**Kick-off memo: UV-C room disinfection robot**

Hospitals want empty wards disinfected at night without staff pushing lamps from room to room. We will build a self-driving robot that carries germicidal lamps on a wheeled base, stops at marked points to burn them, and returns to its dock. The hospitals own the machines, and their technicians repair them with hand tools. They must be able to replace a tube, the battery, the motor electronics or the navigation sensor without stripping the machine. It is a mid-priced product, 200 a year.

Targets:

- Turns on the spot inside a 600 mm circle. At most 1,650 mm tall and 60 kg.
- At least 160 W of electrical lamp power in 254 nm tubes, all round. Sites already stock 30 W T8 tubes with G13 caps, so use those.
- Three hours' work at a mean draw of 300 W from a 24 V supply, recharged overnight.
- 1 m/s on level floors, ramps of 1:12 and door sills of 5 mm. It must hold on the ramp without power.
- Lamps go out, without relying on software, if anyone standing, crouching or lying is within 5 m. It never drives down a stair.
- A touch screen for a standing user. With the base held, the frame round the screen takes a shove of 100 N, and the top of the base takes 400 N from someone leaning.
- All surfaces are wiped wet with disinfectant and live in the robot's own UV-C.

The dock exists. Its two contacts sit 99 and 117 mm above the floor, are 10 mm wide and give 29.4 V at 5 A. Its infrared beacon is at about 180 mm. The robot may arrive 30 mm off to either side.

We cut, fold, roll, weld, machine and assemble in house. Outside suppliers cast, forge, extrude, mould, print, plate, coat, wind springs, cut rubber and populate circuit boards.

**Design reasoning**

**Load cases**

The budget is 52 kg, or 510 N. I check ramps at 55 kg, as a margin. A 1:12 ramp then pulls with 540 N × 0.083 = 45 N. A 100 N shove at the top edge of the screen's frame, 1,500 mm up, puts 120 N m on the column's foot at 299 mm.

**Design decisions**

1. **A tall machine on a small circle.** Three support points at a swivel radius of 237 mm would have sides only 118 mm from the middle. Four castors at (±156, ±178) mm keep theirs at 156 mm or more before trail. The castors are rigid, so the lidar stays level. The base has a radius of 270 mm, with flats at the sides and rear.

2. **Drive wheels that stay on the floor.** Fixed drive wheels among four castors would hang free at a ramp's foot, where they must drop 178/12 / 2 = 7.4 mm. So each wheel slides 10 mm both ways on two upright 12.7 mm guides.
   - The tyre stands 57 mm outboard of the guides. Plain bushes 60 mm long would lose about 2 × 0.2 × 57/60 = 38% of the load to friction, so I use ball bushes.
   - Two springs of 3 N/mm give about 37 N each. With the wheel's own weight, each tyre presses with 110 N.
   - That leaves 510 − 220 = 290 N on the castors, or 320 N at 55 kg. They stay down up to 290 × 0.156 = 45 N m. A full stop down the ramp takes an estimated 40.

3. **Push and hold.** A geared motor beside each wheel would take the battery's room, so I choose 140 mm hub motors.
   - Rated at 4 N m each, they push with 8/0.07 = 114 N. The ramp, rolling drag of about 10 N and 0.5 m/s² need 83 N.
   - At 910 deg/s they reach 1.1 m/s.
   - A direct drive does not hold by itself. A spring-applied brake of 2.5 N m sits between each hub and its carrier; together they hold 5/0.07 = 71 N.

4. **Light all round, tubes changed by hand.** Five tubes give 150 W, too little; six give 180 W. They stand round a hollow core in bays of folded, thinly anodised aluminium, left unpainted because paint absorbs UV-C. Fixed sockets at closed plates would mean dismantling the column for each tube. Instead the upper plate has open notches. With the cap off, a tube is twisted, drawn out 28 mm and lifted past the collar.

5. **Lamps out when someone comes.** A camera would need software on the robot's computer. Eight 24 GHz presence radars have their contacts in series in one loop that keeps the lamp relay closed, so a person, a dead radar or a broken wire opens it. Four look through the head's walls, which is why the head is ABS and not metal. Four sit low, for people who crouch or lie.

6. **Seeing the ward and the stairs.** A lidar on the head would miss low obstacles. Mine looks through a slot in the base, 190 to 242 mm up, over 264 degrees. From 1.1 m/s the robot stops in 0.11 + 1.11²/(2 × 1.5) = 0.52 m. Two floor sensors under the slot's roof watch 660 mm ahead of the front castors. Four more at the corners cover reversing and turning, at 0.3 m/s.

7. **Energy low down, repairs from below.** Three hours at 300 W is 900 Wh; a 24 V, 50 Ah pack holds 1,200. It lies between the wheels. Battery, motor driver and lidar come out downward through the 4.76 mm steel chassis, so the electronics above stay untouched.

8. **Meeting the dock.** Two brass bars 76 mm long stand at the given heights. With 10 mm contacts they allow 33 mm of side error.

9. **Carrying the column.** Four aluminium posts lift a 6.35 mm steel seat over the electronics. Six M6 rods tie the column together. The shove loads the worst rod with 2 × 120/(6 × 0.126) = 317 N.

10. **Wet cloths and UV.** The well inside the collar is sealed to the deck and drains to the floor by a hose. Lamp leads and the head's lead rise inside the column, out of the light. The ABS head is painted. Motor leads leave through the hollow axles, with slack for the suspension. Grommets line the leads' holes in shelf, column and reflectors, and clips keep thin leads off the wheels.

11. **A stop at hand height.** The stop button on the deck is 313 mm up and so below knee height. A second one stands on the cap in front of the screen, its knob 1,295 mm up, with its contacts in series with the first one's.
   - The switch is 34 mm deep, and only 15 mm lie between cap and upper plate. So it sits on a turned pod 34 mm high, welded round its hole in the cap.
   - Its four cores run in the head's lead. Supply, network and presence loop fill eight poles, so the plug has 12. With the plug pulled, the robot neither drives nor burns its lamps.

**Making 200 a year**

- Sheet parts: laser-cut, then folded or rolled where needed. This needs no dedicated press tools. Shell, collar and cap are welded and powder coated.
- Posts, guides, hubs, hub covers, axles and the stop pod: turned. The outer rings' seats are N7, since these rings turn under load.
- Carriers: milled from aluminium bar.
- Head shell, bezel and dock housing: moulded, for their bosses and thin walls. They have 1.5 degrees of draft.
- Bought: motor parts, brakes, castors, bearings, ball bushes, battery, driver, computers, lidar, radars, tubes, holders, three twin ballasts, fan, display.

**Assembly**

1. Bolt castors and guides to the chassis.
2. Build each hub motor with its brake and carrier, lower it onto its guides, then add springs and bridge.
3. Fit battery straps, the electronics shelf and posts.
4. Lower the shell, with its dock fittings, over the frame.
5. From below, fit driver, lidar, sensors and battery.
6. Bolt on the seat, then the column built on the bench. Plug in its leads.
7. Lower deck and collar over the column.
8. Twist in the tubes, plug in the head's lead, and fit cap, neck and head.

**Check against the brief**

- Turning circle: met, 545 mm over the sonar probes. A castor that happens to point straight outward reaches 569 mm.
- Height: met, 1,500 mm.
- Mass: met as drawn, 52 kg by budget. The feet and what steadies it while driving are not in it; 8 kg are left for both.
- Lamp power: met, 180 W. The collar shades the lowest 77 mm of each tube, and the cap the top 45.
- Three hours: met by calculation, with a quarter of the pack spare.
- Overnight charge: 50 Ah at 5 A takes about 10 hours; to be tested.
- Speed and ramp: met by calculation.
- Sill of 5 mm: to be tested. The trailing front castors need about 290 × 200/356 × 0.75 = 122 N; the tyres grip with 220 × 0.6 = 132 N. The feet may bring the robot to 55 kg, where the castors need 320 × 200/356 × 0.75 = 135 N, more than the grip. So the castors need larger wheels: with 60 mm ones the sum falls to 320 × 200/356 × 0.66 = 119 N. The test must be done at that weight.
- Holding without power: met, 71 N against 45.
- Touch screen for a standing user: met, its middle is 1,422 mm up and it leans back 22 degrees.
- Shove of 100 N: to be tested. The rods carry it by calculation, with 317 N on 20 mm² or 16 MPa, but cap, neck and ABS head are unproven.
- Leaning, 400 N: to be tested, because the deck is only 1.9 mm thick.
- Presence within 5 m: to be tested, also with someone crouched against each corner and the tubes taken out. The radars are rated for 6 m. Slivers of floor beside the base, widest at the rear corners, lie outside their nominal fields, but nobody fits into one. The side radars' 150 degrees and the rear one's 120 meet 314 mm beside and 439 mm behind the middle, so a sliver ends √(314² + 439²) − 270 = 270 mm from the base. It narrows at 45 degrees and has room for a circle of 2 × 270 × 0.383/1.383 = 150 mm.
- Stairs: to be tested.
- Dock: met on heights and side error.
- Repairs: met for the tubes, not yet for battery, driver and lidar. Hand tools are enough, but work from below needs a stand. It must be supplied with the robot, raise its 52 kg without lifting by hand and keep it from toppling.
- Wet wiping and UV: to be tested.
- Price: not costed. Three moulds weigh on 200 a year.

**Weak spots**

- Standing free with its wheels held, the robot tips at about 510 × 0.156/1.42 = 56 N on the screen, or somewhat less. The 100 N holds only with the base held. Feet that swing out when it stands must widen the stance to 0.32 m from the middle on each side: 100 × 1.5/510 = 0.29 m for a shove at the frame's top edge, and a tenth more because the robot leans on its springs; what steadies it while driving has to be worked out.
- A 100 N palm on the glass itself, not the frame, would bend the bracket behind the display. Its 1.52 mm sheet must become thicker or get folded edges.

**Open points**

Not yet in the model that follows, and each holds up its release:
- feet against tipping, and what steadies it while driving
- the service stand
- larger castor wheels for the sill
- a stiffer bracket behind the display

design.py (build123d, millimetres) builds the pieces and their assembly, and ends with product, the parts list, where each made piece names the folder of its shop programs. Its other words: bodies: what moves as one, the first standing still; joins: how the copies of a body hold; joints: a tree, each at 0 in the pose drawn; stops: copies that meet at the end of a range; rolls: how it runs on the floor; springs: their two ends; cables: drawn only; order: each copy with the way it comes from, and how far; show: about six seconds of the product at work; along: threaded on before the wire is fixed; yearly: how many are made in a year; spec: the ratings, loads, sizes and flows of such a product; drives: what moves each axis; tolerances: datums, sizes and fits that matter, by piece. Part 1 of 4:

FILE: design.py
"""UV-C disinfection robot: a steel base on two hub motors, a six-lamp column and a touch screen. It travels toward +y."""
import math

from build123d import *


# ---- Sheet gauges
SKIN, SHEET, SHELF_T, CAP_T, PLATE = 1.52, 1.9, 3.04, 3.42, 4.76
CLEAR = {3: 3.4, 4: 4.5, 5: 5.5, 6: 6.6}  # clearance holes by thread
COUNTERSINK = {4: 8.96, 6: 13.44}  # ISO 10642
PITCH = {3: 0.5, 4: 0.7, 5: 0.8, 6: 1, 8: 1.25}
CLINCH = {4: (5.4, 7.9), 5: (6.4, 8.7)}  # self-clinching nuts: shank, body
STANDOFF = {3: (4.2, 12), 4: (7.1, 20)}  # self-clinching standoffs: across, long
INSERT = {3: (4, 4)}  # heat-set inserts: across, long
DRAFT = 1.5  # degrees, on moulded walls


def quad(x, y):
    return [(sx * x, sy * y) for sy in (-1, 1) for sx in (-1, 1)]


def pair(x, y):
    return [(-x, y), (x, y)]


def polar(r, degrees):
    return r * math.cos(math.radians(degrees)), r * math.sin(math.radians(degrees))


def circle_of(r, count, start=0):
    return [polar(r, start + 360 * k / count) for k in range(count)]


# ---- Base shell and deck
HEIGHT = 1500
BASE_R, SIDE, REAR = 270, 249, 260  # radius, and the flats from the middle
KINK_R = 3  # inside the creases between arcs and flats
RIM_Z, DECK_Z = 90, 313
SHELL_TOP = DECK_Z - SHEET
WELD_GAP = 0.1
TAB_W, TAB_Z, TAB_CHAMFER = 118, 54, 13
PRY_W, PRY_H = 56, 2.5  # notch under the deck's edge
SLOT_Y, SLOT_Z0, SLOT_Z1 = -11, 190, 242  # the lidar's slot, from side flat to side flat
WALL_X, WALL_Y, WALL_ANGLE = 40, 171, 41  # its back wall, which leaves the lidar 264 degrees
SONAR_D, SONAR_Z, SONAR_ANGLE = 20, 140, 22  # front ultrasonic probes
SOCKET_D, SOCKET_Z = 12, 245
WINDOW_W, WINDOW_H, WINDOW_Z = 78, 40, 181
WINDOW_SCREWS = pair(46, 208) + pair(46, 154)
BUFFER_W, BUFFER_H, BUFFER_T, BUFFER_Z = 102, 17, 2, 154
NOSE_W, NOSE_H, NOSE_Z = 84, 42, 108
EYES_W, EYES_H, EYES_Z = 50, 18, 76
TAB_SCREWS = pair(26, 60)
DECK_SCREWS = quad(78, 238) + quad(237, 78)
BUTTON_D, BUTTON_X, BUTTON_Y = 19, 103, -215
TOP_RING_W, FOOT_RING_W, FOOT_RING_T = 30, 22, 2.66
SHELL_SCREWS = quad(236, 60) + quad(96, 238)

# ---- Collar
COLLAR_R, COLLAR_BORE_R, COLLAR_H = 198, 152, 80
LUG_W, LUG_COUNT, LUG_START = 24, 4, 45
LUG_R = (COLLAR_R + COLLAR_BORE_R) / 2
WELD_BLEND = 0.7  # the corner welds of collar and cap are dressed round

# ---- Chassis, posts and seat
FLOOR_Z = RIM_Z + PLATE
POST_D, POST_L, POSTS = 19.05, 198, quad(112, 85)
POST_THREAD = 16
SEAT_Z = FLOOR_Z + POST_L
SEAT_T, SEAT_R, SEAT_BORE_R, SEAT_SCREW_R = 6.35, 168, 100, 146
DOCK_GAP_W, DOCK_GAP_Y = 110, -230

# ---- Casters
CASTERS = quad(156, 178)  # their plates stand square to the rim, as far out as it allows
CASTER_TURNS = (15, 75, 0, 0)
CASTER_PLATE, CASTER_HOLES, CASTER_PLATE_T = 60, quad(22, 22), 2.66
CASTER_WHEEL_R, CASTER_TRAIL = 25, 22
PAD_W, PAD_T = 57.15, 12.7
CASTER_H = RIM_Z - PAD_T

# ---- Hub motor, 5.5 inch; z runs outward from the middle of the tyre
TRACK, TYRE_R, TYRE_W = 340, 70, 46
HUB_R, HUB_BORE_R, HUB_STEP_R, FLANGE_R = 56, 50, 47, 59
HUB_MOUTH, HUB_STEP, HUB_FLOOR, HUB_FACE, HUB_END = -23, 16, 19, 25.5, 31.5
HUB_BOSS_R, COVER_BOSS_R = 21, 23
COVER_SPIGOT, COVER_FLOOR, COVER_FACE, COVER_END = -18, -22, -27, -34
COVER_RECESS_R, COVER_LIP_R, HUB_RELIEF_R = 45, 14, 13
SPIGOT_PLAY, BEARING_FIT = 0.05, 0.02  # the outer rings turn under the load, so their seats are N7
GROOVE_R, GROOVE_W, GROOVE_Z = 48.8, 2, -20.6  # for an O-ring 97 x 1.5
COVER_SCREW_R, COVER_SCREW_COUNT, COVER_THREAD = 53, 6, 8
COVER_SCREWS = circle_of(COVER_SCREW_R, COVER_SCREW_COUNT)
BIG_BEARING, SMALL_BEARING = (17, 35, 10, 22.8), (15, 32, 9, 20.4)  # 6003, 6002, both 2RS C3: bore, outside, width, over the inner ring
STATOR_R, STATOR_Z0, STATOR_Z1, STATOR_SLOTS, WINDING = 43.5, -8, 14, 27, 4
MAGNET_R, MAGNET_COUNT, ROTOR_L = 44, 30, 26
AXLE_D, AXLE_FLATS, AXLE_COLLAR_D, AXLE_SEAT_D, AXLE_BORE_D = 16, 14, 22, 19, 9
AXLE_SLIP, WAVE_T = 0.01, 0.6  # inner rings and stator slide on; a wave washer takes up the lengths
CLIP_D, CLIP_GROOVE_W, CLIP_Z = 18, 1.3, STATOR_Z1 + 0.2  # DIN 471 19 x 1.2
KEY_W, KEY_L, KEY_DEPTH, KEY_Z = 5, 16, 3, 4  # DIN 6885 A 5 x 5
HALL_R, HALL, HALL_SLOTS = 42.6, (1.5, 4, 3), (3, 6, 9)  # in the mouths of these slots: 120 electrical degrees apart, facing the magnets
MOTOR_LEAD_D, PHASE_CORES_D, SIGNAL_CORES_D = 7, 3.6, 2.8  # 3 x 0.75 and 7 x 0.14 mm2; the jacket ends inside the axle
EXIT_W, EXIT_L, EXIT_Z = 8, 11, -15  # the leads' way out of the axle's bore
# A spring-applied brake lies between cover and carrier. With 2.5 N m a wheel they hold 71 N; a 1:12 ramp, the steepest allowed, pulls with 45.
BRAKE_R, BRAKE_L, BRAKE_FACE, BRAKE_PLATE_T, BRAKE_PILOT_D = 38, 16, COVER_FACE - 1, 1.5, AXLE_D + 0.05
BRAKE_SCREWS, BRAKE_THREAD = [polar(30, 150), polar(30, 210)], 7
DISC_R, DISC_T, DISC_GAP, DISC_FLATS, DISC_PLAY = 32, 2.5, 0.1, 41, 0.2  # its disc floats on a hexagon of the cover's boss
CARRIER_T, CARRIER_FACE = 25.4, BRAKE_FACE - BRAKE_L
AXLE_END = CARRIER_FACE - CARRIER_T

# ---- Suspension
TRAVEL, REBOUND_T, BUMP_D, BUMP_L = 10, 3, 25, 30
BUSH_BORE, BUSH_D, BUSH_L, BUSH_SLIP = 12.76, 22.225, 60.3, 0.01  # long linear ball bush LMB8LUU, for a 1/2 inch shaft; its balls are left out
RING_D, RING_GROOVE_W, SPRING_SEAT_T = 20.85, 1.2, 2.5  # the bush's grooves for 7/8 inch circlips, and the washer on it
BAR_L, BAR_H, STEM_W, STEM_FILLET, BORE_CHAMFER = 124, 46.5, 52, 3.048, 0.3
BUSH_Z, BUSH_OUT = FLOOR_Z + REBOUND_T + TRAVEL, (BUSH_L - BAR_H) / 2
BAR_Z = BUSH_Z + BUSH_OUT
JAW_GAP, CLAMP_L, CLAMP_T, CLAMP_SCREW_Y, CLAMP_THREAD = 0.5, 56, 12.7, 17, 19
BAR_LOW, JAW_Z, AXLE_SLOT_W = BAR_Z - TYRE_R, JAW_GAP - AXLE_FLATS / 2, AXLE_D + 0.1  # from the axle
CLAMP_SCREWS = [(0, -CLAMP_SCREW_Y), (0, CLAMP_SCREW_Y)]
BRIDGE_Z = BAR_Z + BAR_H + TRAVEL + BUMP_L
GUIDE_X, GUIDE_Y, GUIDE_L = TRACK / 2 + CARRIER_FACE - CARRIER_T / 2, 45, BRIDGE_Z - FLOOR_Z
GUIDE_D, GUIDE_SPIGOT_D, GUIDE_SPIGOT_L, GUIDE_THREAD = 12.7, 10, 4.3, 14
BRIDGE_W, BRIDGE_SCREW_Y = 28, 22
BRIDGE_SEATS, BRIDGE_TAPS = [(0, -GUIDE_Y), (0, GUIDE_Y)], {5: [(0, -BRIDGE_SCREW_Y), (0, BRIDGE_SCREW_Y)], 6: [(0, 0)]}
SPRING_Z = BUSH_Z + BUSH_L + SPRING_SEAT_T
# 3 N/mm and 37 N as fitted: each tyre presses with 110 N, and 320 N stay on the casters, which keeps them down up to 49 N m; a full stop down a 1:12 ramp takes 40.
# Beyond that the springs right the tower with 290 N m/rad against its weight's 165, so it leans by degrees and comes back. The foot of that ramp takes 7.4 of the droop.
SPRING_WIRE, SPRING_D, SPRING_COILS, SPRING_FREE, SPRING_L = 1.8, 19, 7, 43, BRIDGE_Z - SPRING_Z

# ---- Battery
BATTERY = (130, 270, 145)
TRAY_PLAY, TRAY_DEPTH, TRAY_LIP = 1, 45, 30
TRAY_W, TRAY_L = BATTERY[0] + 2 * TRAY_PLAY, BATTERY[1] + 2 * TRAY_PLAY
TRAY_SLIDE, KEYHOLE_D, TRAY_EDGE = 12, 11, 7  # the tray hangs on its slackened screws until it is slid so far ahead
TRAY_REAR, TRAY_FRONT = pair(50, -153), pair(50, 164)
TRAY_LOCK = [(0, TRAY_REAR[0][1])]  # a fifth screw, in a round hole, keeps it from sliding
TRAY_SCREWS = TRAY_REAR + TRAY_FRONT
BATTERY_Z = RIM_Z - TRAY_DEPTH + SHEET
PLUG, PLUG_Y, PLUG_Z, PLUG_SUNK, PLUG_GRIP, PLUG_NOTCH = (24, 16, 8), -119, 106, 8, 0.04, (84, 38)  # the pack's XT60, in its left side
STRAP_W, STRAP_Y, STRAP_FOOT, STRAP_SCREW_X = 24, 62, 22, TRAY_W / 2 + 15
FOAM_T, FOAM_FREE = 6, 9
STRAP_H = BATTERY_Z + BATTERY[2] + FOAM_T - FLOOR_Z

# ---- Electronics
SHELF_Z = BRIDGE_Z + PLATE
SHELF_TOP = SHELF_Z + SHELF_T
SHELF_EDGE = [(108, -208), (178, -156), (220, -90), (220, 4), (148, 66), (92, 66), (92, 114)]
BOARD_T, BOARD_Z = 1.6, SHELF_Z + STANDOFF[3][1]
BOARD_TOP = BOARD_Z + BOARD_T
COMPUTER_AT, COMPUTER_HOLES = (0, 25), [(-74.84, -78.65), (-51.98, 78.83), (80.1, -78.65), (80.1, 78.83)]  # mini-ITX, sockets toward -x
COMPUTER_HOLE_D, COMPUTER_STANDOFF_D = 3.96, 5.4  # mini-ITX holes of 0.156 inch, on heavy-wall standoffs
POWER_AT, POWER_SIZE, POWER_HOLES = (0, -152), (210, 100), quad(100, 45) + [(0, -45), (0, 45)]
CONTROL_AT, CONTROL_SIZE, CONTROL_HOLES = (-172, -44), (86, 96), quad(38, 43)
# The fuses, and the plugs for column and deck, stand outside the seat, where a hand reaches them with the deck lifted.
POWER_PLUGS = {"battery": (-92, -30), "driver": (48, -33), "converter": (-14, -42), "dock": (-97, 30), "socket": (-97, 8),
               "brakes": (-68, -44), "switch": (-54, -44), "stop": (-34, -44), "control": (-30, 43), "ballast 1": (62, -40), "ballast 2": (74, -40), "ballast 3": (86, -40)}
FUSE_PEGS = [(-72, -30), (12, -24)]  # main, drives
CONTROL_PLUGS = {"supply": (0, 41), "fan": (-37, 4), "lidar": (22, 42), "head": (-37, 24), "network": (-22, 42), "computer": (37, 20), "attitude": (37, 4),
                 "power board": (37, -20), "driver": (24, -42), "rear sonar": (-24, -42), "dock receiver": (-12, -42), "front left drop sensor": (0, -42),
                 "front right drop sensor": (12, -42), "left sonar": (-37, -12), "right sonar": (-37, -26), "low radars": (-21, -4),
                 "left far sensor": (-20, -27), "right far sensor": (-10, -27), "rear left drop sensor": (0, -27), "rear right drop sensor": (10, -27)}
DRIVER_PLUGS = (-42, -14, 14, 42)  # left motor and brake, supplies, CAN, right motor and brake
CONVERTER_AT, CONVERTER_HOLES = (180, -50), [(0, -32), (0, 32)]
IMU_AT, IMU_HOLES = (0, -81), pair(22, 0)
DRIVER_AT, DRIVER_HOLES = (0, -195), quad(64, 22)
HATCH, HATCH_HOLES, HATCH_OPENING = (190, 66), quad(85, 22), (146, 74)
GROMMET_D, GROMMET_BORE, SHELF_GROMMETS = 30, 24, pair(128, -138) + [(-172, -116)]
LIDAR_Y, LIDAR_W, LIDAR_HOLES = 212, 60, quad(20, 18)
STAND_H, STAND_W, STAND_D, STAND_FOOT, STAND_SCREW_X = 55, 66, 50, 21, 47

# ---- Stair guard and low presence radars
SENSOR_H, SENSOR_L, SENSOR_HOLES, SENSOR_BOSS_D = 14, 20, pair(17, 0), 8
# From 4 km/h the robot stops in 525 (0.1 s, then 1.5 m/s2). The far sensors watch the floor 660 ahead of the front casters, from inside their tracks to well outside the tyres'.
FAR_R, FAR_ANGLE, FAR_DIP, FAR_HOLES, FAR_THREAD = 232, 22, 20, pair(12, 0), 6  # under the roof of the lidar's slot, above its beam
# Where those miss the floor, in reverse and on the spot, the control board keeps the wheels to 0.3 m/s, and the stop takes 60.
DROP_SENSORS, DROP_SPLAY, DROP_DIP = quad(200, 130), 15, 30  # under the chassis; they see the floor 117 beyond the casters and 45 outside the tyres
LOW_RADARS = [(-220, -88, 90), (0, 256, 0), (220, -88, -90)]  # x, y and heading, under the chassis; a fourth looks through the dock window

# ---- Self-adhesive clips keep the thin leads off the wheels and the suspension
CLIPPED_D, CLIPPED_PITCH, CLIPPED_H = 3, 4, 3.5  # a lead; from one to the next; its middle above the face
CABLE_CLIP_L, CABLE_CLIP_FOOT, CABLE_CLIP_WALL, CABLE_CLIP_MOUTH = 16, 5, 0.8, 2.7
FLOOR_CLIP_X, FLOOR_CLIP_YS = 216, (-40, 30, 100)  # the low radars' lead, on the chassis outside each wheel
BRAKE_CLIP_X, BRAKE_CLIP_Y, BRAKE_CLIP_Z = TRACK / 2 + CARRIER_FACE, -53, 128  # each brake's lead, on its carrier
LOOM_X, LOOM_Z, LOOM_LEADS = -TRAY_W / 2 - SHEET, 176, 4  # the leads of the front drop sensors and sonars, on the battery straps

# ---- Lamp column; in its own frame a bay opens toward +y
BAYS, COLUMN_TURN = 6, -16
RIB_R, BACK_R, BACK_W, FLARE = 141, 86, 52, 35
LAMP_R, LAMP_D, LAMP_L, LAMP_D_MOST = 108, 26, 894.6, 28  # T8, 30 W; IEC 60081 allows 28 across
LAMP_CAP_L, SHIELD_Z = 20, 58
PIN_D, PIN_PITCH, PIN_L = 2.4, 12.7, 7.1  # G13
HOLDER_R, HOLDER_H, HOLDER_EAR_T, HOLDER_SCREW_X = 12, 9.5, 4, 16
LAMP_NOTCH_W, LAMP_NOTCH_FLARE = LAMP_D_MOST + 4, 20  # open notches in the upper plate
LAMP_WAY = HOLDER_R + LAMP_NOTCH_W / 2  # a tube is drawn so far out of its holders, then lifted over the collar
REFLECTOR_L = 918
FOOT_W, FOOT_RELIEF, FOOT_L = 42, (2, 5), LAMP_R + HOLDER_R - BACK_R  # the feet at both ends of reflectors and rail
LEAD_HOLE_D, LEAD_Z = 7, 10
TIE_R, TIE_L, TIE_OUT, TIE_HOLE, TIE_WASHER_T = 126, 950, 9, 10, 3  # tie rods inside the ribs; wide holes find them at the top
LOWER_PLATE_Z = SEAT_Z + SEAT_T
COLUMN_Z = LOWER_PLATE_Z + PLATE
UPPER_PLATE_Z = COLUMN_Z + REFLECTOR_L
UPPER_PLATE_R, CAP_SCREW_R = 143, 131
RAIL_W, RAIL_H, RAIL_Y, RAIL_FEET, RAIL_NUTS = 60, 18, -24, (32, 60), pair(14, 25)
BALLAST, BALLAST_PITCH, BALLAST_ZS = (42, 30, 210), 198, (200, 460, 720)
FAN_AT, FAN_HOLES, FAN_D, FAN_T, GUARD_T, GUARD_RIB = (0, 38), quad(25, 25), 57, 25, 4, 1.6
AIR_SLOT, AIR_PITCH, OUTLET_AT = 7, 12, (0, -54)
LOWER_GROMMET_AT = (-52, 0)
# The well inside the collar is a tray between a seal under the deck and a dam inside the column; a hose drains it to the floor.
WELL_SEAL, WELL_DAM = (164, 154, 10), (80, 72, 6)  # outer and inner radius, free height
DRAIN_AT, DRAIN_THREAD, HOSE_D, HOSE_BORE, HOSE_L = polar(143, 73), 8, 9, 6, 230

# ---- Cap, neck and head
CAP_R, CAP_H = 148, 80
CAP_Z = UPPER_PLATE_Z + STANDOFF[4][1]
CAP_TOP = CAP_Z + CAP_T
POD_AT, POD_R, POD_BORE, POD_H, POD_T = (0, -95), 20, 34, 34, 3  # it lifts the upper stop switch, 34 deep, clear of the column
NECK_D, NECK_WALL = 82.55, 3.175
COUPLING_AT, COUPLING_D, COUPLING_HOLE = (0, 22), 16, 24  # the head's socket, in the rail's upper foot
COUPLING_GRIP, COUPLING_TOP, COUPLING_BACK = (7, 14), 36, -14  # from the top of the rail
NECK_SCREWS, NECK_BORE, NECK_BORE_Y = pair(24, -70) + pair(14, -18), 22, -52  # on the head's back
BACKING, BACKING_Y = (190, 140), -8
HEAD_W, HEAD_H, HEAD_D, HEAD_CORNER, HEAD_EDGE, TILT = 250, 170, 46, 32, 3, 22
HEAD_WALL, BEZEL_T, LIP_H = 3, 6, 2
HEAD_Y = -18
HEAD_Z = HEIGHT - polar(HEAD_H / 2 - HEAD_EDGE, TILT)[0] + polar(HEAD_EDGE, TILT)[1] - HEAD_EDGE
HEAD = Location((0, HEAD_Y, HEAD_Z), (90 - TILT, 0, 0))  # the middle of the face; z looks out of the screen
NOTCH = Pos(0, 0, -CAP_Z) * HEAD * Pos(0, -HEAD_H / 2, -HEAD_D - PLATE)  # the corner of the neck's notch for the head, from the neck's foot
NECK_L = NOTCH.position.Z + (NECK_D / 2 - NOTCH.position.Y) / math.tan(math.radians(TILT))  # it runs on up the head's back
BORDER, ACTIVE, LCD = (180, 111, 2), (154, 86), (165, 100, 5.7)
LCD_Z = -3
LCD_BACK = LCD_Z - LCD[2]
BRACKET_Z, DISPLAY_PAD = LCD_BACK - 1, (80, 10, 1.5)  # foam takes up the tolerances behind the display
HEAD_SCREWS, HEAD_BOSS_Z, BRACKET_SCREWS, PANEL_PC_HOLES = quad(106, 64), -14, quad(96, 30), quad(50, 30)
GRILLE_X, GRILLE_Z, GRILLE_L, GRILLE_SLOTS, GRILLE_PITCH = 66, -25, 20, 5, 3.6
RADAR, RADAR_Y = (22, 16, 4), 71  # presence sensors, which look through the head's four plastic walls

UP = (Align.CENTER, Align.CENTER, Align.MIN)
DOWN = (Align.CENTER, Align.CENTER, Align.MAX)
REAR_WALL = Plane.XZ.offset(REAR - SKIN)  # inside the rear flat; its z looks outward


def plan(inset):
    """The base's outline, drawn in by inset."""
    with BuildSketch() as outline:
        Circle(BASE_R - inset)
        with Locations((0, inset - REAR)):
            Rectangle(2 * (SIDE - inset), 3 * BASE_R, align=(Align.CENTER, Align.MIN), mode=Mode.INTERSECT)
        if inset < KINK_R:
            fillet([v for v in outline.vertices() if v.Y < BASE_R / 2 and abs(v.X) > 1], KINK_R + SKIN - inset)
    return outline.sketch


def spots(places, d):
    """Circles of one diameter."""
    with BuildSketch() as circles:
        with Locations(*places):
            Circle(d / 2)
    return circles.sketch


def folded(points, t, side):
    """The section of a folded strip: one face follows the points, the metal lies to that side (1 left, -1 right), inside radii are t."""
    corners = [Vector(*p) for p in points]
    ways = [(b - a).normalized() for a, b in zip(corners, corners[1:])]
    normals = [Vector(-w.Y, w.X) * side for w in ways]
    normals = [normals[0], *((a + b) / (1 + a.dot(b)) for a, b in zip(normals, normals[1:])), normals[-1]]
    others = [p + n * t for p, n in zip(corners, normals)]
    loop = corners + others[::-1]
    with BuildSketch() as section:
        Polygon(*(loop if side > 0 else loop[::-1]), align=None)
        for k in range(1, len(corners) - 1):
            inner, outer = (others[k], corners[k]) if ways[k - 1].cross(ways[k]).Z * side > 0 else (corners[k], others[k])
            fillet(section.vertices().sort_by_distance(inner)[0], t)
            fillet(section.vertices().sort_by_distance(outer)[0], 2 * t)
    return section.sketch


def hat(width, height, foot):
    """The inner face of a hat section that stands on its feet."""
    half = [(width / 2, height), (width / 2, 0), (width / 2 + foot, 0)]
    return [(-x, z) for x, z in half[::-1]] + half


def half_section(*points):
    """A profile (radius, z) to revolve about z."""
    with BuildSketch(Plane.XZ) as profile:
        Polygon(*points, align=None)
    return profile.sketch


def drafted(sketch, start, end):
    """The sketch drawn from z = start to z = end, narrowing by the mould's draft."""
    with BuildPart() as block:
        extrude(Plane.XY.offset(start) * sketch, abs(end - start), dir=(0, 0, end - start), taper=DRAFT)
    return block.part


def tapped_hole(d, depth, spare=3):
    """A blind thread, down from z = 0, drilled so many pitches deeper."""
    core, floor = (d - PITCH[d]) / 2, -depth - spare * PITCH[d]
    with BuildPart() as hole:
        revolve(half_section((0, 0), (0, floor - 0.6 * core), (core, floor), (core, -depth), (d / 2, -depth), (d / 2, 0)), Axis.Z)
    return hole.part


def wall_line(x, inset=0):
    """The face of the lidar slot's back wall, out to x on each side."""
    lean = math.radians(WALL_ANGLE)
    knee = (WALL_X - inset * math.tan(lean / 2), WALL_Y - inset)
    end = (x, knee[1] - (x - knee[0]) * math.tan(lean))
    return [(-end[0], end[1]), (-knee[0], knee[1]), knee, end]


def reflector_line():
    """A reflector's bright face: from its free edge over the back to the far edge of its rib."""
    half = 180 / BAYS
    rib, along, flare = Vector(*polar(1, 90 - half)), Vector(*polar(1, -half)), Vector(*polar(1, 90 - FLARE))
    heel = Vector(BACK_W / 2, BACK_R)
    toe = heel + flare * ((RIB_R - heel.dot(rib)) / flare.dot(rib))
    short, end = toe - flare * (SKIN + 0.4), toe - along * 2 * toe.dot(along)
    return [(-short.X, short.Y), (-heel.X, heel.Y), (heel.X, heel.Y), (toe.X, toe.Y), (end.X, end.Y)]


def foot(length):
    """A foot that is folded toward +y from a wall whose face is y = 0; it stands on z = 0."""
    with BuildPart() as tab:
        extrude(Plane.YZ * folded([(0, FOOT_RELIEF[1]), (0, SKIN), (length, SKIN)], SKIN, -1), FOOT_W / 2, both=True)
        fillet(tab.edges().filter_by(Axis.Z).group_by(Axis.Y)[-1], 3)
    return tab.part


def with_feet(section, wall_y, lengths):
    """A folded length of the column, with a foot at its lower and its upper end."""
    with BuildPart() as length:
        extrude(section, REFLECTOR_L)
        for z, turn, reach in zip((0, REFLECTOR_L), (0, 180), lengths):
            with Locations(Location((0, wall_y, z), (0, turn, 0))):
                Box(FOOT_W + 2 * FOOT_RELIEF[0], 2 * SKIN, FOOT_RELIEF[1], align=UP, mode=Mode.SUBTRACT)
                add(foot(reach))
    return length.part


BAY_TURNS = [Rot(0, 0, 360 * k / BAYS) for k in range(BAYS)]
HOLDER_SCREWS = [tuple((turn * Pos(x, y)).position)[:2] for turn in BAY_TURNS for x, y in pair(HOLDER_SCREW_X, LAMP_R)]
TIES, SEAT_SCREWS = circle_of(TIE_R, BAYS), circle_of(SEAT_SCREW_R, BAYS, 90)
CAP_SCREWS = [polar(CAP_SCREW_R, a) for a in (60 - COLUMN_TURN, 120 - COLUMN_TURN, 240 - COLUMN_TURN, 300 - COLUMN_TURN)]  # clear of the head and the tubes


def shifted(at, places):
    return [(at[0] + x, at[1] + y) for x, y in places]


def in_plan(frames, places=((0, 0),)):
    """Where the places of each frame lie, seen from above."""
    return [tuple((frame * Pos(*p)).position)[:2] for frame in frames for p in places]


COMPUTER_SCREWS, BOARD_SCREWS = shifted(COMPUTER_AT, COMPUTER_HOLES), shifted(POWER_AT, POWER_HOLES) + shifted(CONTROL_AT, CONTROL_HOLES)
CASTER_SEATS = [Location((x, y, 0), math.degrees(math.atan2(y, x))) for x, y in CASTERS]
CASTER_SCREWS = in_plan(CASTER_SEATS, CASTER_HOLES)
DROP_PLACES = [Location((x, y, RIM_Z), math.copysign(DROP_SPLAY, -x * y) + 180 * (y < 0)) for x, y in DROP_SENSORS]
LOW_PLACES = [Location((x, y, RIM_Z), heading) for x, y, heading in LOW_RADARS]
FAR_PLACES = [Rot(0, 0, s * FAR_ANGLE) * Pos(0, FAR_R, SLOT_Z1) for s in (1, -1)]
GUIDES, SHELF_SCREWS = quad(GUIDE_X, GUIDE_Y), quad(GUIDE_X, BRIDGE_SCREW_Y)
STRAP_SCREWS, STAND_SCREWS = quad(STRAP_SCREW_X, STRAP_Y), shifted((0, LIDAR_Y), quad(STAND_SCREW_X, 14))
SENSOR_SCREWS, RAIL_SCREWS = in_plan(DROP_PLACES + LOW_PLACES, SENSOR_HOLES), shifted((0, RAIL_Y), RAIL_NUTS)
CHASSIS_TAPS = {5: CASTER_SCREWS + TRAY_SCREWS + TRAY_LOCK + STRAP_SCREWS + shifted(DRIVER_AT, HATCH_HOLES), 4: STAND_SCREWS, 3: SENSOR_SCREWS}
SHELF_TAPS = {3: shifted(CONVERTER_AT, CONVERTER_HOLES) + shifted(IMU_AT, IMU_HOLES)}
LOWER_PLATE_TAPS = {3: HOLDER_SCREWS, 4: shifted(FAN_AT, FAN_HOLES), 6: TIES, DRAIN_THREAD: [DRAIN_AT]}
SONARS = [Rot(0, 0, s * SONAR_ANGLE) * Location((0, BASE_R, SONAR_Z), (-90, 0, 0)) for s in (1, -1)]


# ================================================================ Base shell, deck and collar
def rear_openings():
    """All that is cut out of the rear flat, in x and height."""
    with BuildSketch() as cuts:
        with Locations((0, SHELL_TOP)):
            Rectangle(PRY_W, 2 * PRY_H)
        with Locations((0, SOCKET_Z)):
            Circle(SOCKET_D / 2 + 0.15)
        with Locations((0, WINDOW_Z)):
            RectangleRounded(WINDOW_W, WINDOW_H, 1)
        with Locations((0, NOSE_Z)):
            RectangleRounded(NOSE_W, NOSE_H, 5)
        with Locations((0, EYES_Z)):
            SlotOverall(EYES_W, EYES_H)
        with Locations(*WINDOW_SCREWS, *TAB_SCREWS):
            Circle(CLEAR[3] / 2)
    return cuts.sketch


def dock_tab():
    """The rear flat's tab below the rim, in x and height."""
    with BuildSketch() as tab:
        with Locations((0, TAB_Z)):
            Rectangle(TAB_W, RIM_Z - TAB_Z, align=(Align.CENTER, Align.MIN))
        chamfer(tab.vertices().group_by(Axis.Y)[0], TAB_CHAMFER)
    return tab.sketch


def make_shell():
    with BuildPart() as shell:
        with BuildSketch(Plane.XY.offset(RIM_Z)):
            add(plan(0))
            add(plan(SKIN), mode=Mode.SUBTRACT)
        extrude(amount=SHELL_TOP - RIM_Z)
        extrude(REAR_WALL * dock_tab(), SKIN)
        extrude(REAR_WALL * rear_openings(), SKIN, mode=Mode.SUBTRACT)
        with Locations((0, SLOT_Y, SLOT_Z0)):
            Box(3 * BASE_R, 2 * BASE_R, SLOT_Z1 - SLOT_Z0, align=(Align.CENTER, Align.MIN, Align.MIN), mode=Mode.SUBTRACT)
        with Locations(*SONARS):
            Cylinder(SONAR_D / 2, 10, mode=Mode.SUBTRACT)
    return shell.part


def make_top_ring():
    with BuildPart() as ring:
        with BuildSketch():
            add(plan(SKIN + WELD_GAP))
            add(plan(TOP_RING_W), mode=Mode.SUBTRACT)
            with Locations(*pair(BUTTON_X, BUTTON_Y)):
                Circle(16, mode=Mode.SUBTRACT)
            with Locations((0, -REAR)):
                RectangleRounded(PRY_W, 18, 2, mode=Mode.SUBTRACT)
            add(spots(DECK_SCREWS, CLINCH[5][0]), mode=Mode.SUBTRACT)
        extrude(amount=SHEET)
    return ring.part


def make_foot_ring():
    with BuildPart() as ring:
        with BuildSketch():
            add(plan(SKIN + WELD_GAP))
            add(plan(FOOT_RING_W), mode=Mode.SUBTRACT)
            with Locations((0, -REAR)):
                Rectangle(DOCK_GAP_W, 4 * FOOT_RING_W, mode=Mode.SUBTRACT)
            add(spots(SHELL_SCREWS, CLINCH[5][0]), mode=Mode.SUBTRACT)
            add(spots([p for p in CASTER_SCREWS if math.hypot(*p) > BASE_R - FOOT_RING_W], 6), mode=Mode.SUBTRACT)  # room for the tips of the outer caster screws
            add(spots(in_plan(LOW_PLACES[1:2]), SENSOR_BOSS_D + 2), mode=Mode.SUBTRACT)  # and for the front radar's boss
        extrude(amount=FOOT_RING_T)
    return ring.part


def slot_plan():
    with BuildSketch() as crescent:
        add(plan(SKIN + WELD_GAP))
        Polygon(*wall_line(BASE_R, SKIN), (BASE_R, BASE_R), (-BASE_R, BASE_R), align=None, mode=Mode.INTERSECT)
    return crescent.sketch


def make_slot_floor():
    with BuildPart() as floor:
        extrude(slot_plan(), SKIN)
        with BuildSketch():
            with Locations((0, LIDAR_Y)):
                RectangleRounded(LIDAR_W + 4, LIDAR_W + 4, 8)
        extrude(amount=SKIN, mode=Mode.SUBTRACT)
    return floor.part


def make_slot_roof():
    with BuildPart() as roof:
        extrude(slot_plan(), SKIN)
        for places, d in ((in_plan(FAR_PLACES), SENSOR_BOSS_D + 0.4), (in_plan(FAR_PLACES, FAR_HOLES), CLEAR[3])):  # for the far drop sensors
            extrude(spots(places, d), SKIN, mode=Mode.SUBTRACT)
    return roof.part


def make_slot_wall():
    with BuildPart() as wall:
        extrude(folded(wall_line(SIDE - SKIN - WELD_GAP), SKIN, -1), SLOT_Z1 - SLOT_Z0)
    return wall.part


def make_deck():
    with BuildPart() as deck:
        with BuildSketch():
            add(plan(0))
            Circle(COLLAR_BORE_R, mode=Mode.SUBTRACT)
            add(spots(DECK_SCREWS, CLEAR[5]), mode=Mode.SUBTRACT)
            add(spots(pair(BUTTON_X, BUTTON_Y), BUTTON_D + 0.3), mode=Mode.SUBTRACT)
            add(spots(circle_of(LUG_R, LUG_COUNT, LUG_START), CLEAR[4]), mode=Mode.SUBTRACT)
        extrude(amount=SHEET)
    return deck.part


def annulus(outer_r, inner_r, height):
    with BuildPart() as ring:
        Cylinder(outer_r, height, align=UP)
        Cylinder(inner_r, height, align=UP, mode=Mode.SUBTRACT)
    return ring.part


def make_collar_band():
    return annulus(COLLAR_R, COLLAR_R - SKIN, COLLAR_H - SKIN)


def make_collar_liner():
    return annulus(COLLAR_BORE_R + SKIN, COLLAR_BORE_R, COLLAR_H - SKIN)


def make_collar_top():
    with BuildPart() as top:
        add(annulus(COLLAR_R, COLLAR_BORE_R, SKIN))
        fillet(top.edges().group_by(Axis.Z)[-1], WELD_BLEND)
    return top.part


def make_collar_lug():
    with BuildPart() as lug:
        with BuildSketch():
            with Locations((-LUG_R, 0)):
                Circle(COLLAR_R - SKIN - WELD_GAP)
                Circle(COLLAR_BORE_R + SKIN + WELD_GAP, mode=Mode.SUBTRACT)
            Rectangle(LUG_R, LUG_W, mode=Mode.INTERSECT)
            Circle(CLINCH[4][0] / 2, mode=Mode.SUBTRACT)
        extrude(amount=SHEET)
    return lug.part


# ================================================================ Dock fittings; z = 0 inside the rear flat, y is the height
WINDOW_T, DOCK_W, DOCK_DEPTH, DOCK_WALL, NOSE_OUT = 2, 104, 18, 2.5, 3
DOCK_Z0, DOCK_Z1, WINDOW_Z0 = 55, 218, 148
CONTACT_L, CONTACT_W, CONTACT_T, CONTACT_EDGE, CONTACT_SUNK = 76.2, 12.7, 7.938, 3, 5
CONTACT_SCREW_X, CONTACT_THREAD, CONTACT_SPARE = 24, 5.3, 1.6
SLEEVE_D = 7  # brass sleeves through the housing's wall take the screws' pull and the current
CONTACT_ZS = (NOSE_Z + 9, NOSE_Z - 9)
CONTACT_BACK = NOSE_OUT - CONTACT_SUNK
CONTACT_SCREWS = [p for z in CONTACT_ZS for p in pair(CONTACT_SCREW_X, z)]
TERMINAL_Z, TERMINAL_T, TERMINAL_X, TERMINAL_H = CONTACT_BACK - DOCK_WALL, 0.8, 8, 9
EYES_BODY, RECEIVER, RECEIVER_Z = (56, 19, 14), (70, 30, 10), -15
RECEIVER_AT, DOCK_RADAR_AT, DOCK_RADAR_LEAD = (0, WINDOW_Z - 5), (0, WINDOW_Z + 10), (0, WINDOW_Z + 15)  # they share the window
DOCK_POCKETS = [  # height, width, length, floor
    (WINDOW_Z, WINDOW_W + 2, WINDOW_H + 2, RECEIVER_Z), (EYES_Z, EYES_BODY[0] + 1.4, EYES_BODY[1] + 1.4, -EYES_BODY[2]),
    *[(z, CONTACT_L + 0.8, CONTACT_W + 0.8, CONTACT_BACK) for z in CONTACT_ZS]]


def dock_plan(inset):
    with BuildSketch() as outline:
        with Locations((0, DOCK_Z0 + inset)):
            RectangleRounded(DOCK_W - 2 * inset, DOCK_Z1 - DOCK_Z0 - 2 * inset, 12 - inset, align=(Align.CENTER, Align.MIN))
    return outline.sketch


def dock_pockets(grown=0):
    with BuildPart() as pockets:
        for z, width, length, floor in DOCK_POCKETS:
            with BuildSketch(mode=Mode.PRIVATE) as mouth:
                with Locations((0, z)):
                    RectangleRounded(width + 2 * grown, length + 2 * grown, 0.8 + grown)
            add(drafted(mouth.sketch, NOSE_OUT, floor - grown))
    return pockets.part


def window_step(grown=0):
    with BuildPart() as step:
        with Locations((0, WINDOW_Z0 - grown, -WINDOW_T - grown)):
            Box(2 * DOCK_W, DOCK_Z1, DOCK_DEPTH, align=(Align.CENTER, Align.MIN, Align.MIN))
    return step.part


def dock_hollow():
    with BuildPart() as hollow:
        add(drafted(dock_plan(DOCK_WALL), -DOCK_DEPTH, -DOCK_WALL))
        add(window_step(DOCK_WALL), mode=Mode.SUBTRACT)
        add(dock_pockets(DOCK_WALL), mode=Mode.SUBTRACT)
        for places, top in ((WINDOW_SCREWS, -WINDOW_T), (TAB_SCREWS, 0)):  # bosses for inserts
            add(drafted(spots(places, 9), top, top - 8), mode=Mode.SUBTRACT)
    return hollow.part


def make_dock_housing():
    with BuildPart() as housing:
        add(drafted(dock_plan(0), -DOCK_DEPTH, 0))
        with BuildSketch(mode=Mode.PRIVATE) as nose:
            with Locations((0, NOSE_Z)):
                RectangleRounded(NOSE_W - 0.8, NOSE_H - 0.8, 4.6)
        add(drafted(nose.sketch, 0, NOSE_OUT))
        fillet(housing.edges().group_by(Axis.Z)[-1], 1.2)
        for room in (window_step(), dock_pockets(), dock_hollow()):
            add(room, mode=Mode.SUBTRACT)
        for places, d in (([RECEIVER_AT, (0, EYES_Z)], 10), ([DOCK_RADAR_LEAD], 7), (CONTACT_SCREWS, SLEEVE_D + 0.3), (WINDOW_SCREWS + TAB_SCREWS, INSERT[3][0])):  # leads, sleeves and inserts
            extrude(spots(places, d), -DOCK_DEPTH, mode=Mode.SUBTRACT)
    return housing.part


def make_dock_window():
    with BuildPart() as window:
        with BuildSketch():
            RectangleRounded(DOCK_W, 2 * (WINDOW_Z - WINDOW_Z0) - 1, 2)
            add(spots(shifted((0, -WINDOW_Z), WINDOW_SCREWS), CLEAR[3]), mode=Mode.SUBTRACT)
        extrude(amount=WINDOW_T)
    return window.part


def make_dock_buffer():
    with BuildPart() as strip:
        with BuildSketch():
            RectangleRounded(BUFFER_W, BUFFER_H, 1.5)
            add(spots(shifted((0, -BUFFER_Z), WINDOW_SCREWS[2:]), 6), mode=Mode.SUBTRACT)
        extrude(amount=BUFFER_T)
    return strip.part


def make_contact():
    with BuildPart() as bar:
        Box(CONTACT_L, CONTACT_W, CONTACT_T, align=UP)
        fillet(bar.edges().filter_by(Axis.X).group_by(Axis.Z)[-1], CONTACT_EDGE)
        with Locations(*[Location((x, y, 0), (180, 0, 0)) for x, y in pair(CONTACT_SCREW_X, 0)]):
            add(tapped_hole(4, CONTACT_THREAD, CONTACT_SPARE), mode=Mode.SUBTRACT)
    return bar.part


def make_ring_terminal():
    with BuildPart() as terminal:
        with BuildSketch():
            Circle(4.5)
            Rectangle(TERMINAL_X, 4, align=(Align.MIN, Align.CENTER))
            Circle(2.15, mode=Mode.SUBTRACT)
        extrude(amount=-TERMINAL_T)
        extrude(spots([(TERMINAL_X, 0)], 4.4), -TERMINAL_H)
    return terminal.part


def make_rear_sonar():
    with BuildPart() as sensor:
        Box(*EYES_BODY, align=DOWN)
        with BuildSketch():
            SlotOverall(EYES_W - 0.8, EYES_H - 0.8)
        extrude(amount=3)
        with BuildSketch(Plane.XY.offset(3)):
            with Locations(*pair(11, 0)):
                Circle(7)
                Circle(4.5, mode=Mode.SUBTRACT)
        extrude(amount=1.5)
    return sensor.part


def make_dock_receiver():
    with BuildPart() as receiver:
        Box(*RECEIVER[:2], 4, align=UP)
        with Locations((-24, 0), (0, 0), (24, 0)):
            Box(7, 8, RECEIVER[2], align=UP)
    return receiver.part


def make_front_sonar():
    with BuildPart() as probe:
        revolve(half_section((0, -18), (9, -18), (SONAR_D / 2, -12), (SONAR_D / 2, 0), (12, 0), (12, 1), (10, 2.5), (0, 2.5)), Axis.Z)
    return probe.part


def make_charge_socket():
    with BuildPart() as socket:
        revolve(half_section((0, -18), (5, -18), (5, -11), (SOCKET_D / 2, -11), (SOCKET_D / 2, 0), (7.2, 0), (7.2, 1.5), (6.4, 2.3), (3, 2.3), (3, -8), (1, -8), (1, 1), (0, 1)), Axis.Z)
    return socket.part


def button_body(bezel_d, bezel_h, bore, length):
    with BuildPart() as body:
        r = BUTTON_D / 2
        revolve(half_section((0, -length), (r - 1, -length), (r - 1, -14), (r, -14), (r, 0), (bezel_d / 2, 0), (bezel_d / 2, bezel_h - 1), (bezel_d / 2 - 1, bezel_h), (bore / 2, bezel_h), (bore / 2, -10), (0, -10)), Axis.Z)
    return body.part


def make_stop_body():
    return button_body(26, 4, 12, 34)


def make_stop_knob():
    with BuildPart() as knob:
        with Locations((0, 0, 7)):
            Cylinder(15, 9, align=UP)
        fillet(knob.edges().group_by(Axis.Z)[-1], 4)
        Cylinder(5.9, 14)
    return knob.part


def make_power_body():
    return button_body(24, 2, 17, 28)


def make_power_knob():
    with BuildPart() as knob:
        with Locations((0, 0, -8)):
            Cylinder(8.4, 10.5, align=UP)
        chamfer(knob.edges().group_by(Axis.Z)[-1], 0.5)
    return knob.part


# ================================================================ Chassis and frame
def make_chassis():
    """Battery, motor driver, lidar and hub motors all come out downward through it."""
    with BuildPart() as chassis:
        with BuildSketch():
            add(plan(SKIN + 1))
            with Locations((0, DOCK_GAP_Y - 30)):
                RectangleRounded(DOCK_GAP_W, 60, 4, mode=Mode.SUBTRACT)
            with Locations((0, DRIVER_AT[1] - 4)):
                RectangleRounded(*HATCH_OPENING, 3, mode=Mode.SUBTRACT)
            with Locations((0, LIDAR_Y - 7)):  # with room for its plug
                RectangleRounded(STAND_W + 8, LIDAR_W + 20, 3, mode=Mode.SUBTRACT)
            with Locations((0, TRAY_SLIDE / 2)):
                RectangleRounded(TRAY_W + 4, TRAY_L + 4 + TRAY_SLIDE, 2, mode=Mode.SUBTRACT)
            with Locations((-TRAY_W / 2, PLUG_Y)):  # for the fingers that pull the battery's plug
                RectangleRounded(*PLUG_NOTCH, 5, mode=Mode.SUBTRACT)
            with Locations(*pair(TRACK / 2 + 1.5, 0)):
                RectangleRounded(67, 2 * TYRE_R + 12, 6, mode=Mode.SUBTRACT)
            with Locations(*pair(TRACK / 2 + BRAKE_FACE, 0)):
                RectangleRounded(2 * BRAKE_L + 2, 2 * BRAKE_R + 4, 3, mode=Mode.SUBTRACT)
            Rectangle(TRACK, STEM_W + 2 * STEM_FILLET + 2, mode=Mode.SUBTRACT)  # for the carriers and the motors' leads
            add(spots(GUIDES, GUIDE_SPIGOT_D), mode=Mode.SUBTRACT)
            add(spots(POSTS, CLEAR[6]), mode=Mode.SUBTRACT)
            add(spots(SHELL_SCREWS, CLEAR[5]), mode=Mode.SUBTRACT)
            add(spots(in_plan(DROP_PLACES + LOW_PLACES), SENSOR_BOSS_D + 1), mode=Mode.SUBTRACT)
            add(spots(in_column([DRAIN_AT]), HOSE_D + 1), mode=Mode.SUBTRACT)
            for size, places in CHASSIS_TAPS.items():
                add(spots(places, size), mode=Mode.SUBTRACT)
        extrude(amount=PLATE)
    return chassis.part


def make_driver_hatch():
    """It carries the motor driver and takes its heat."""
    with BuildPart() as hatch:
        with BuildSketch():
            RectangleRounded(*HATCH, 6)
            add(spots(HATCH_HOLES, CLEAR[5]), mode=Mode.SUBTRACT)
            add(spots(DRIVER_HOLES, 4), mode=Mode.SUBTRACT)
        extrude(amount=PLATE)
    return hatch.part


def make_caster_pad():
    with BuildPart() as pad:
        Box(PAD_W, PAD_W, PAD_T, align=UP)
        extrude(spots(CASTER_HOLES, CLEAR[5]), PAD_T, mode=Mode.SUBTRACT)
    return pad.part


def make_post():
    with BuildPart() as post:
        Cylinder(POST_D / 2, POST_L, align=UP)
        chamfer(post.edges().filter_by(GeomType.CIRCLE), 0.5)
        with Locations(Pos(0, 0, POST_L), Rot(180, 0, 0)):
            add(tapped_hole(6, POST_THREAD), mode=Mode.SUBTRACT)
    return post.part


def in_column(places):
    return [tuple((Rot(0, 0, COLUMN_TURN) * Pos(*p)).position)[:2] for p in places]


def make_seat():
    with BuildPart() as seat:
        with BuildSketch():
            Circle(SEAT_R)
            Circle(SEAT_BORE_R, mode=Mode.SUBTRACT)
            add(spots(in_column([*TIES, DRAIN_AT]), 15), mode=Mode.SUBTRACT)
            add(spots(in_column(SEAT_SCREWS), 6), mode=Mode.SUBTRACT)
        extrude(amount=SEAT_T)
        with Locations(*[(x, y, SEAT_T) for x, y in POSTS]):
            CounterSinkHole(CLEAR[6] / 2, COUNTERSINK[6] / 2, counter_sink_angle=90)
    return seat.part


def make_tray():
    """Keyholes at the front and open slots at the rear hang it on its four screws; it is held by its sides."""
    floor, lip = SHEET - TRAY_DEPTH, TRAY_LIP - TRAY_DEPTH
    rear, front = TRAY_REAR[0][1] - TRAY_EDGE, TRAY_FRONT[0][1] + TRAY_EDGE
    with BuildPart() as tray:
        section = [(rear, 0), (-TRAY_L / 2, 0), *pair(TRAY_L / 2, floor), (TRAY_L / 2, 0), (front, 0)]
        extrude(Plane.YZ * folded(section, SHEET, -1), TRAY_W / 2 - 2 * SHEET, both=True)
        extrude(Plane.XZ * folded([(-TRAY_W / 2, lip), *pair(TRAY_W / 2, floor), (TRAY_W / 2, lip)], SHEET, -1), TRAY_L / 2 - 2 * SHEET, both=True)
        with BuildSketch():
            with Locations(*shifted((0, -TRAY_SLIDE / 2), TRAY_SCREWS)):
                SlotCenterToCenter(TRAY_SLIDE, CLEAR[5], rotation=90)
            add(spots(shifted((0, -TRAY_SLIDE), TRAY_FRONT), KEYHOLE_D))
            add(spots(TRAY_LOCK, CLEAR[5]))
        extrude(amount=-SHEET, mode=Mode.SUBTRACT)
    return tray.part

def make_strap():
    with BuildPart() as strap:
        extrude(Plane.XZ * folded(hat(TRAY_W, STRAP_H, STRAP_FOOT + SHEET), SHEET, 1), STRAP_W / 2, both=True)
        extrude(spots(pair(STRAP_SCREW_X, 0), CLEAR[5]), SHEET, mode=Mode.SUBTRACT)
    return strap.part


def make_lidar_stand():
    with BuildPart() as stand:
        extrude(Plane.XZ * folded(hat(STAND_W, STAND_H, STAND_FOOT + SHEET), SHEET, 1), STAND_D / 2, both=True)
        extrude(spots(shifted((0, -LIDAR_Y), STAND_SCREWS), CLEAR[4]), SHEET, mode=Mode.SUBTRACT)
        extrude(spots(LIDAR_HOLES, CLEAR[3]), 2 * STAND_H, mode=Mode.SUBTRACT)
    return stand.part


def make_shelf():
    with BuildPart() as shelf:
        with BuildSketch():
            Polygon(*SHELF_EDGE, *[(-x, y) for x, y in SHELF_EDGE[::-1]], align=None)
            fillet(vertices(), 6)
            add(spots(POSTS[:2], POST_D + 3), mode=Mode.SUBTRACT)
            add(spots(GUIDES, 15), mode=Mode.SUBTRACT)
            add(spots(pair(GUIDE_X, 0), 9), mode=Mode.SUBTRACT)
            add(spots(SHELF_SCREWS, CLEAR[5]), mode=Mode.SUBTRACT)
            add(spots(SHELF_GROMMETS, GROMMET_D), mode=Mode.SUBTRACT)
            add(spots(BOARD_SCREWS, STANDOFF[3][0]), mode=Mode.SUBTRACT)
            add(spots(COMPUTER_SCREWS, COMPUTER_STANDOFF_D), mode=Mode.SUBTRACT)
            add(spots(SHELF_TAPS[3], 3), mode=Mode.SUBTRACT)
        extrude(amount=SHELF_T)
    return shelf.part


# ================================================================ Casters: z = 0 on the floor, the wheels trail toward +y
def make_caster_plate():
    with BuildPart() as plate:
        with BuildSketch(Plane.XY.offset(CASTER_H)):
            RectangleRounded(CASTER_PLATE, CASTER_PLATE, 6)
            add(spots(CASTER_HOLES, CLEAR[5]), mode=Mode.SUBTRACT)
        extrude(amount=-CASTER_PLATE_T)
        with Locations((0, 0, CASTER_H)):
            Cylinder(20, 8, align=DOWN)
            Cylinder(6, 17, align=DOWN)
    return plate.part


def make_caster_fork():
    top = CASTER_H - 8.1
    with BuildPart() as fork:
        with BuildSketch(Plane.YZ):
            Polygon((-20, top - 6), (-18, top - 20), (CASTER_TRAIL - 7, CASTER_WHEEL_R - 6), (CASTER_TRAIL + 8, CASTER_WHEEL_R - 8), (CASTER_TRAIL + 7, top - 30), (20, top - 6), align=None)
            fillet(vertices().sort_by(Axis.Y)[:2], 6)
        extrude(amount=25, both=True)
        with Locations((0, 0, top - 9)):
            Box(45, 100, 100, align=DOWN, mode=Mode.SUBTRACT)
        fillet(fork.edges().filter_by(Axis.Y).group_by(Axis.Z)[-1], 2.4)
        revolve(half_section((0, top - 6), (22, top - 6), (23, top - 3), (21, top), (0, top)), Axis.Z)
        Cylinder(6.1, top, align=UP, mode=Mode.SUBTRACT)
        with BuildSketch(Plane.YZ.offset(25), Plane.YZ.offset(-29.5)):  # the axle bolt's head and nut
            with Locations((CASTER_TRAIL, CASTER_WHEEL_R)):
                RegularPolygon(5.8, 6)
        extrude(amount=4.5)
        with Locations(Location((0, CASTER_TRAIL, CASTER_WHEEL_R), (0, 90, 0))):
            Cylinder(3, 50)
    return fork.part


def make_caster_wheels():
    r = CASTER_WHEEL_R
    half = [(3.1, 0), (7, 0), (7, 2.5), (r - 2, 2.5), (r, 5), (r, 18), (r - 2, 20.5), (r - 7, 20.5), (r - 8, 17), (9, 17), (8, 22.3), (3.1, 22.3)]
    with BuildPart() as wheels:
        revolve(half_section(*half), Axis.Z)
        mirror(about=Plane.XY)
    return wheels.part


# ================================================================ Hub motor
HUB_SEAT_R, HUB_SEAT_END = (SMALL_BEARING[1] - BEARING_FIT) / 2, HUB_FLOOR + SMALL_BEARING[2]
HUB_RIM = [(HUB_R - 0.5, HUB_MOUTH), (HUB_R, HUB_MOUTH + 0.5), (HUB_R, TYRE_W / 2), (FLANGE_R, TYRE_W / 2)]
HUB_OUTER_FACE = [(HUB_BOSS_R, HUB_END), (HUB_BOSS_R + 4, HUB_FACE), (FLANGE_R, HUB_FACE)]
HUB_BORE = [(HUB_BORE_R + 0.5, HUB_MOUTH), (HUB_BORE_R, HUB_MOUTH + 0.5), (HUB_BORE_R, HUB_STEP), (HUB_STEP_R, HUB_STEP), (HUB_STEP_R, HUB_FLOOR),
            (HUB_SEAT_R + 0.5, HUB_FLOOR), (HUB_SEAT_R, HUB_FLOOR + 0.5), (HUB_SEAT_R, HUB_SEAT_END), (HUB_RELIEF_R, HUB_SEAT_END), (HUB_RELIEF_R, HUB_SEAT_END + 1)]


def make_hub():
    with BuildPart() as hub:
        revolve(half_section(*HUB_RIM, *HUB_OUTER_FACE[::-1], (0, HUB_END), (0, HUB_BORE[-1][1]), *HUB_BORE[::-1]), Axis.Z)
        with Locations(*[Location((x, y, HUB_MOUTH), (180, 0, 0)) for x, y in COVER_SCREWS]):
            add(tapped_hole(3, COVER_THREAD), mode=Mode.SUBTRACT)
    return hub.part


COVER_SEAT_R, COVER_SEAT_END, SPIGOT_R = (BIG_BEARING[1] - BEARING_FIT) / 2, COVER_FLOOR - BIG_BEARING[2], HUB_BORE_R - SPIGOT_PLAY / 2
COVER_RIM = [(SPIGOT_R - 0.5, COVER_SPIGOT), (SPIGOT_R, COVER_SPIGOT - 0.5), (SPIGOT_R, HUB_MOUTH), (FLANGE_R, HUB_MOUTH)]
COVER_OUTER_FACE = [(COVER_BOSS_R - 0.5, COVER_END), (COVER_BOSS_R, COVER_END + 0.5), (COVER_BOSS_R, COVER_FACE), (FLANGE_R, COVER_FACE)]
COVER_BORE = [(COVER_RECESS_R, COVER_SPIGOT), (COVER_RECESS_R, COVER_FLOOR), (COVER_SEAT_R + 0.5, COVER_FLOOR), (COVER_SEAT_R, COVER_FLOOR - 0.5),
              (COVER_SEAT_R, COVER_SEAT_END), (COVER_LIP_R, COVER_SEAT_END)]


def make_hub_cover():
    with BuildPart() as cover:
        revolve(half_section((COVER_LIP_R, COVER_END), *COVER_OUTER_FACE, *COVER_RIM[::-1], *COVER_BORE), Axis.Z)
        with Locations((0, 0, GROOVE_Z - GROOVE_W / 2)):
            add(annulus(HUB_BORE_R, GROOVE_R, GROOVE_W), mode=Mode.SUBTRACT)
        extrude(spots(COVER_SCREWS, CLEAR[3]), COVER_END, mode=Mode.SUBTRACT)
        with BuildSketch(Plane.XY.offset(COVER_END)):  # the hexagon that drives the brake's disc
            Circle(BRAKE_R)
            RegularPolygon(DISC_FLATS / 2, 6, major_radius=False, mode=Mode.SUBTRACT)
        extrude(amount=BRAKE_FACE - COVER_END, mode=Mode.SUBTRACT)
    return cover.part


DISC_Z = BRAKE_FACE - BRAKE_PLATE_T - DISC_GAP - DISC_T


def make_brake():
    """Magnet, armature and end plate, as they stand when it is lifted. It is centred on the axle and screwed to the carrier."""
    pilot, mouth, room, floor = BRAKE_PILOT_D / 2, COVER_BOSS_R + 2, DISC_R + 1, COVER_END - 1
    plate, armature = BRAKE_FACE - BRAKE_PLATE_T, DISC_Z - DISC_GAP
    with BuildPart() as brake:
        revolve(half_section((pilot, CARRIER_FACE), (BRAKE_R, CARRIER_FACE), (BRAKE_R, BRAKE_FACE), (mouth, BRAKE_FACE), (mouth, plate), (room, plate),
                             (room, armature), (mouth, armature), (mouth, floor), (pilot + 0.5, floor), (pilot, floor - 0.5)), Axis.Z)
        extrude(Plane.XY.offset(CARRIER_FACE) * spots(BRAKE_SCREWS, 4), BRAKE_THREAD, mode=Mode.SUBTRACT)
    return brake.part


def make_brake_disc():
    with BuildPart() as disc:
        with BuildSketch():
            Circle(DISC_R)
            RegularPolygon((DISC_FLATS + DISC_PLAY) / 2, 6, major_radius=False, mode=Mode.SUBTRACT)
        extrude(amount=DISC_T)
        chamfer(disc.edges().filter_by(GeomType.LINE).group_by(Axis.Z)[-1], 0.5)
    return disc.part


AXLE_STEP, AXLE_TIP, AXLE_BORE_END = COVER_SEAT_END - 1, HUB_FLOOR + SMALL_BEARING[2], EXIT_Z + EXIT_L / 2
BIG_SEAT_R, SMALL_SEAT_R, STATOR_SEAT_R = ((d - AXLE_SLIP) / 2 for d in (BIG_BEARING[0], SMALL_BEARING[0], AXLE_SEAT_D))
AXLE_SHOULDER = HUB_FLOOR - WAVE_T
AXLE_INNER = [(AXLE_D / 2 - 0.5, AXLE_END), (AXLE_D / 2, AXLE_END + 0.5), (AXLE_D / 2, AXLE_STEP), (BIG_SEAT_R, AXLE_STEP + 0.5), (BIG_SEAT_R, COVER_FLOOR), (AXLE_COLLAR_D / 2, COVER_FLOOR)]
AXLE_OUTER = [(SMALL_SEAT_R - 0.5, AXLE_TIP), (SMALL_SEAT_R, AXLE_TIP - 0.5), (SMALL_SEAT_R, AXLE_SHOULDER), (STATOR_SEAT_R - 0.5, AXLE_SHOULDER),
              (STATOR_SEAT_R, AXLE_SHOULDER - 0.5), (STATOR_SEAT_R, STATOR_Z0), (AXLE_COLLAR_D / 2, STATOR_Z0)]


def make_axle():
    bore = AXLE_BORE_D / 2
    with BuildPart() as axle:
        revolve(half_section((bore, AXLE_END), *AXLE_INNER, *AXLE_OUTER[::-1], (0, AXLE_TIP), (0, AXLE_BORE_END + 0.6 * bore), (bore, AXLE_BORE_END)), Axis.Z)
        with Locations((0, 0, CLIP_Z)):
            add(annulus(AXLE_SEAT_D, CLIP_D / 2, CLIP_GROOVE_W), mode=Mode.SUBTRACT)
        with Locations(*[(s * (AXLE_FLATS / 2 + 5), 0, CARRIER_FACE) for s in (-1, 1)]):
            Box(10, AXLE_D, CARRIER_T, align=DOWN, mode=Mode.SUBTRACT)
        with BuildSketch(Plane.YZ.offset(AXLE_SEAT_D / 2 - KEY_DEPTH)):
            with Locations((0, KEY_Z)):
                SlotOverall(KEY_L, KEY_W, rotation=90)
        extrude(amount=KEY_W, mode=Mode.SUBTRACT)
        with BuildSketch(Plane.YZ):
            with Locations((0, EXIT_Z)):
                SlotOverall(EXIT_L, EXIT_W, rotation=90)
        extrude(amount=AXLE_COLLAR_D, mode=Mode.SUBTRACT)
    return axle.part


def make_lead_bush():
    """It is slit, shuts the axle's bore round the lead, and relieves it of strain."""
    r, bore = AXLE_BORE_D / 2, MOTOR_LEAD_D / 2
    with BuildPart() as bush:
        revolve(half_section((bore, -1.5), (r + 1.5, -1.5), (r + 1.5, 0), (r, 0), (r, 8), (bore, 8)), Axis.Z)
    return bush.part


def make_lead_grommet():
    """It reaches into the axle's bore, so that the cores bend over no steel edge."""
    with BuildPart() as liner:
        with BuildSketch(Plane.YZ.offset(AXLE_BORE_D / 2 - 1)):
            SlotOverall(EXIT_L, EXIT_W, rotation=90)
            SlotOverall(EXIT_L - 1.2, EXIT_W - 1.2, rotation=90, mode=Mode.SUBTRACT)
        extrude(amount=(AXLE_COLLAR_D - AXLE_BORE_D) / 2 + 1.5)
    return liner.part


def circlip(groove_d, groove_w):
    with BuildPart() as clip:
        with BuildSketch():
            Circle(groove_d / 2 + 2.5)
            with Locations((groove_d / 2 + 1.5, 0)):
                RectangleRounded(4.5, 10, 1.5)
                Rectangle(10, 1.5, mode=Mode.SUBTRACT)
            Circle(groove_d / 2, mode=Mode.SUBTRACT)
            add(spots([(groove_d / 2 + 1.6, -2.8), (groove_d / 2 + 1.6, 2.8)], 2), mode=Mode.SUBTRACT)
        extrude(amount=groove_w - 0.1)
    return clip.part


def make_key():
    with BuildPart() as key:
        with BuildSketch(Plane.YZ):
            SlotOverall(KEY_L, KEY_W, rotation=90)
        extrude(amount=KEY_W)
    return key.part
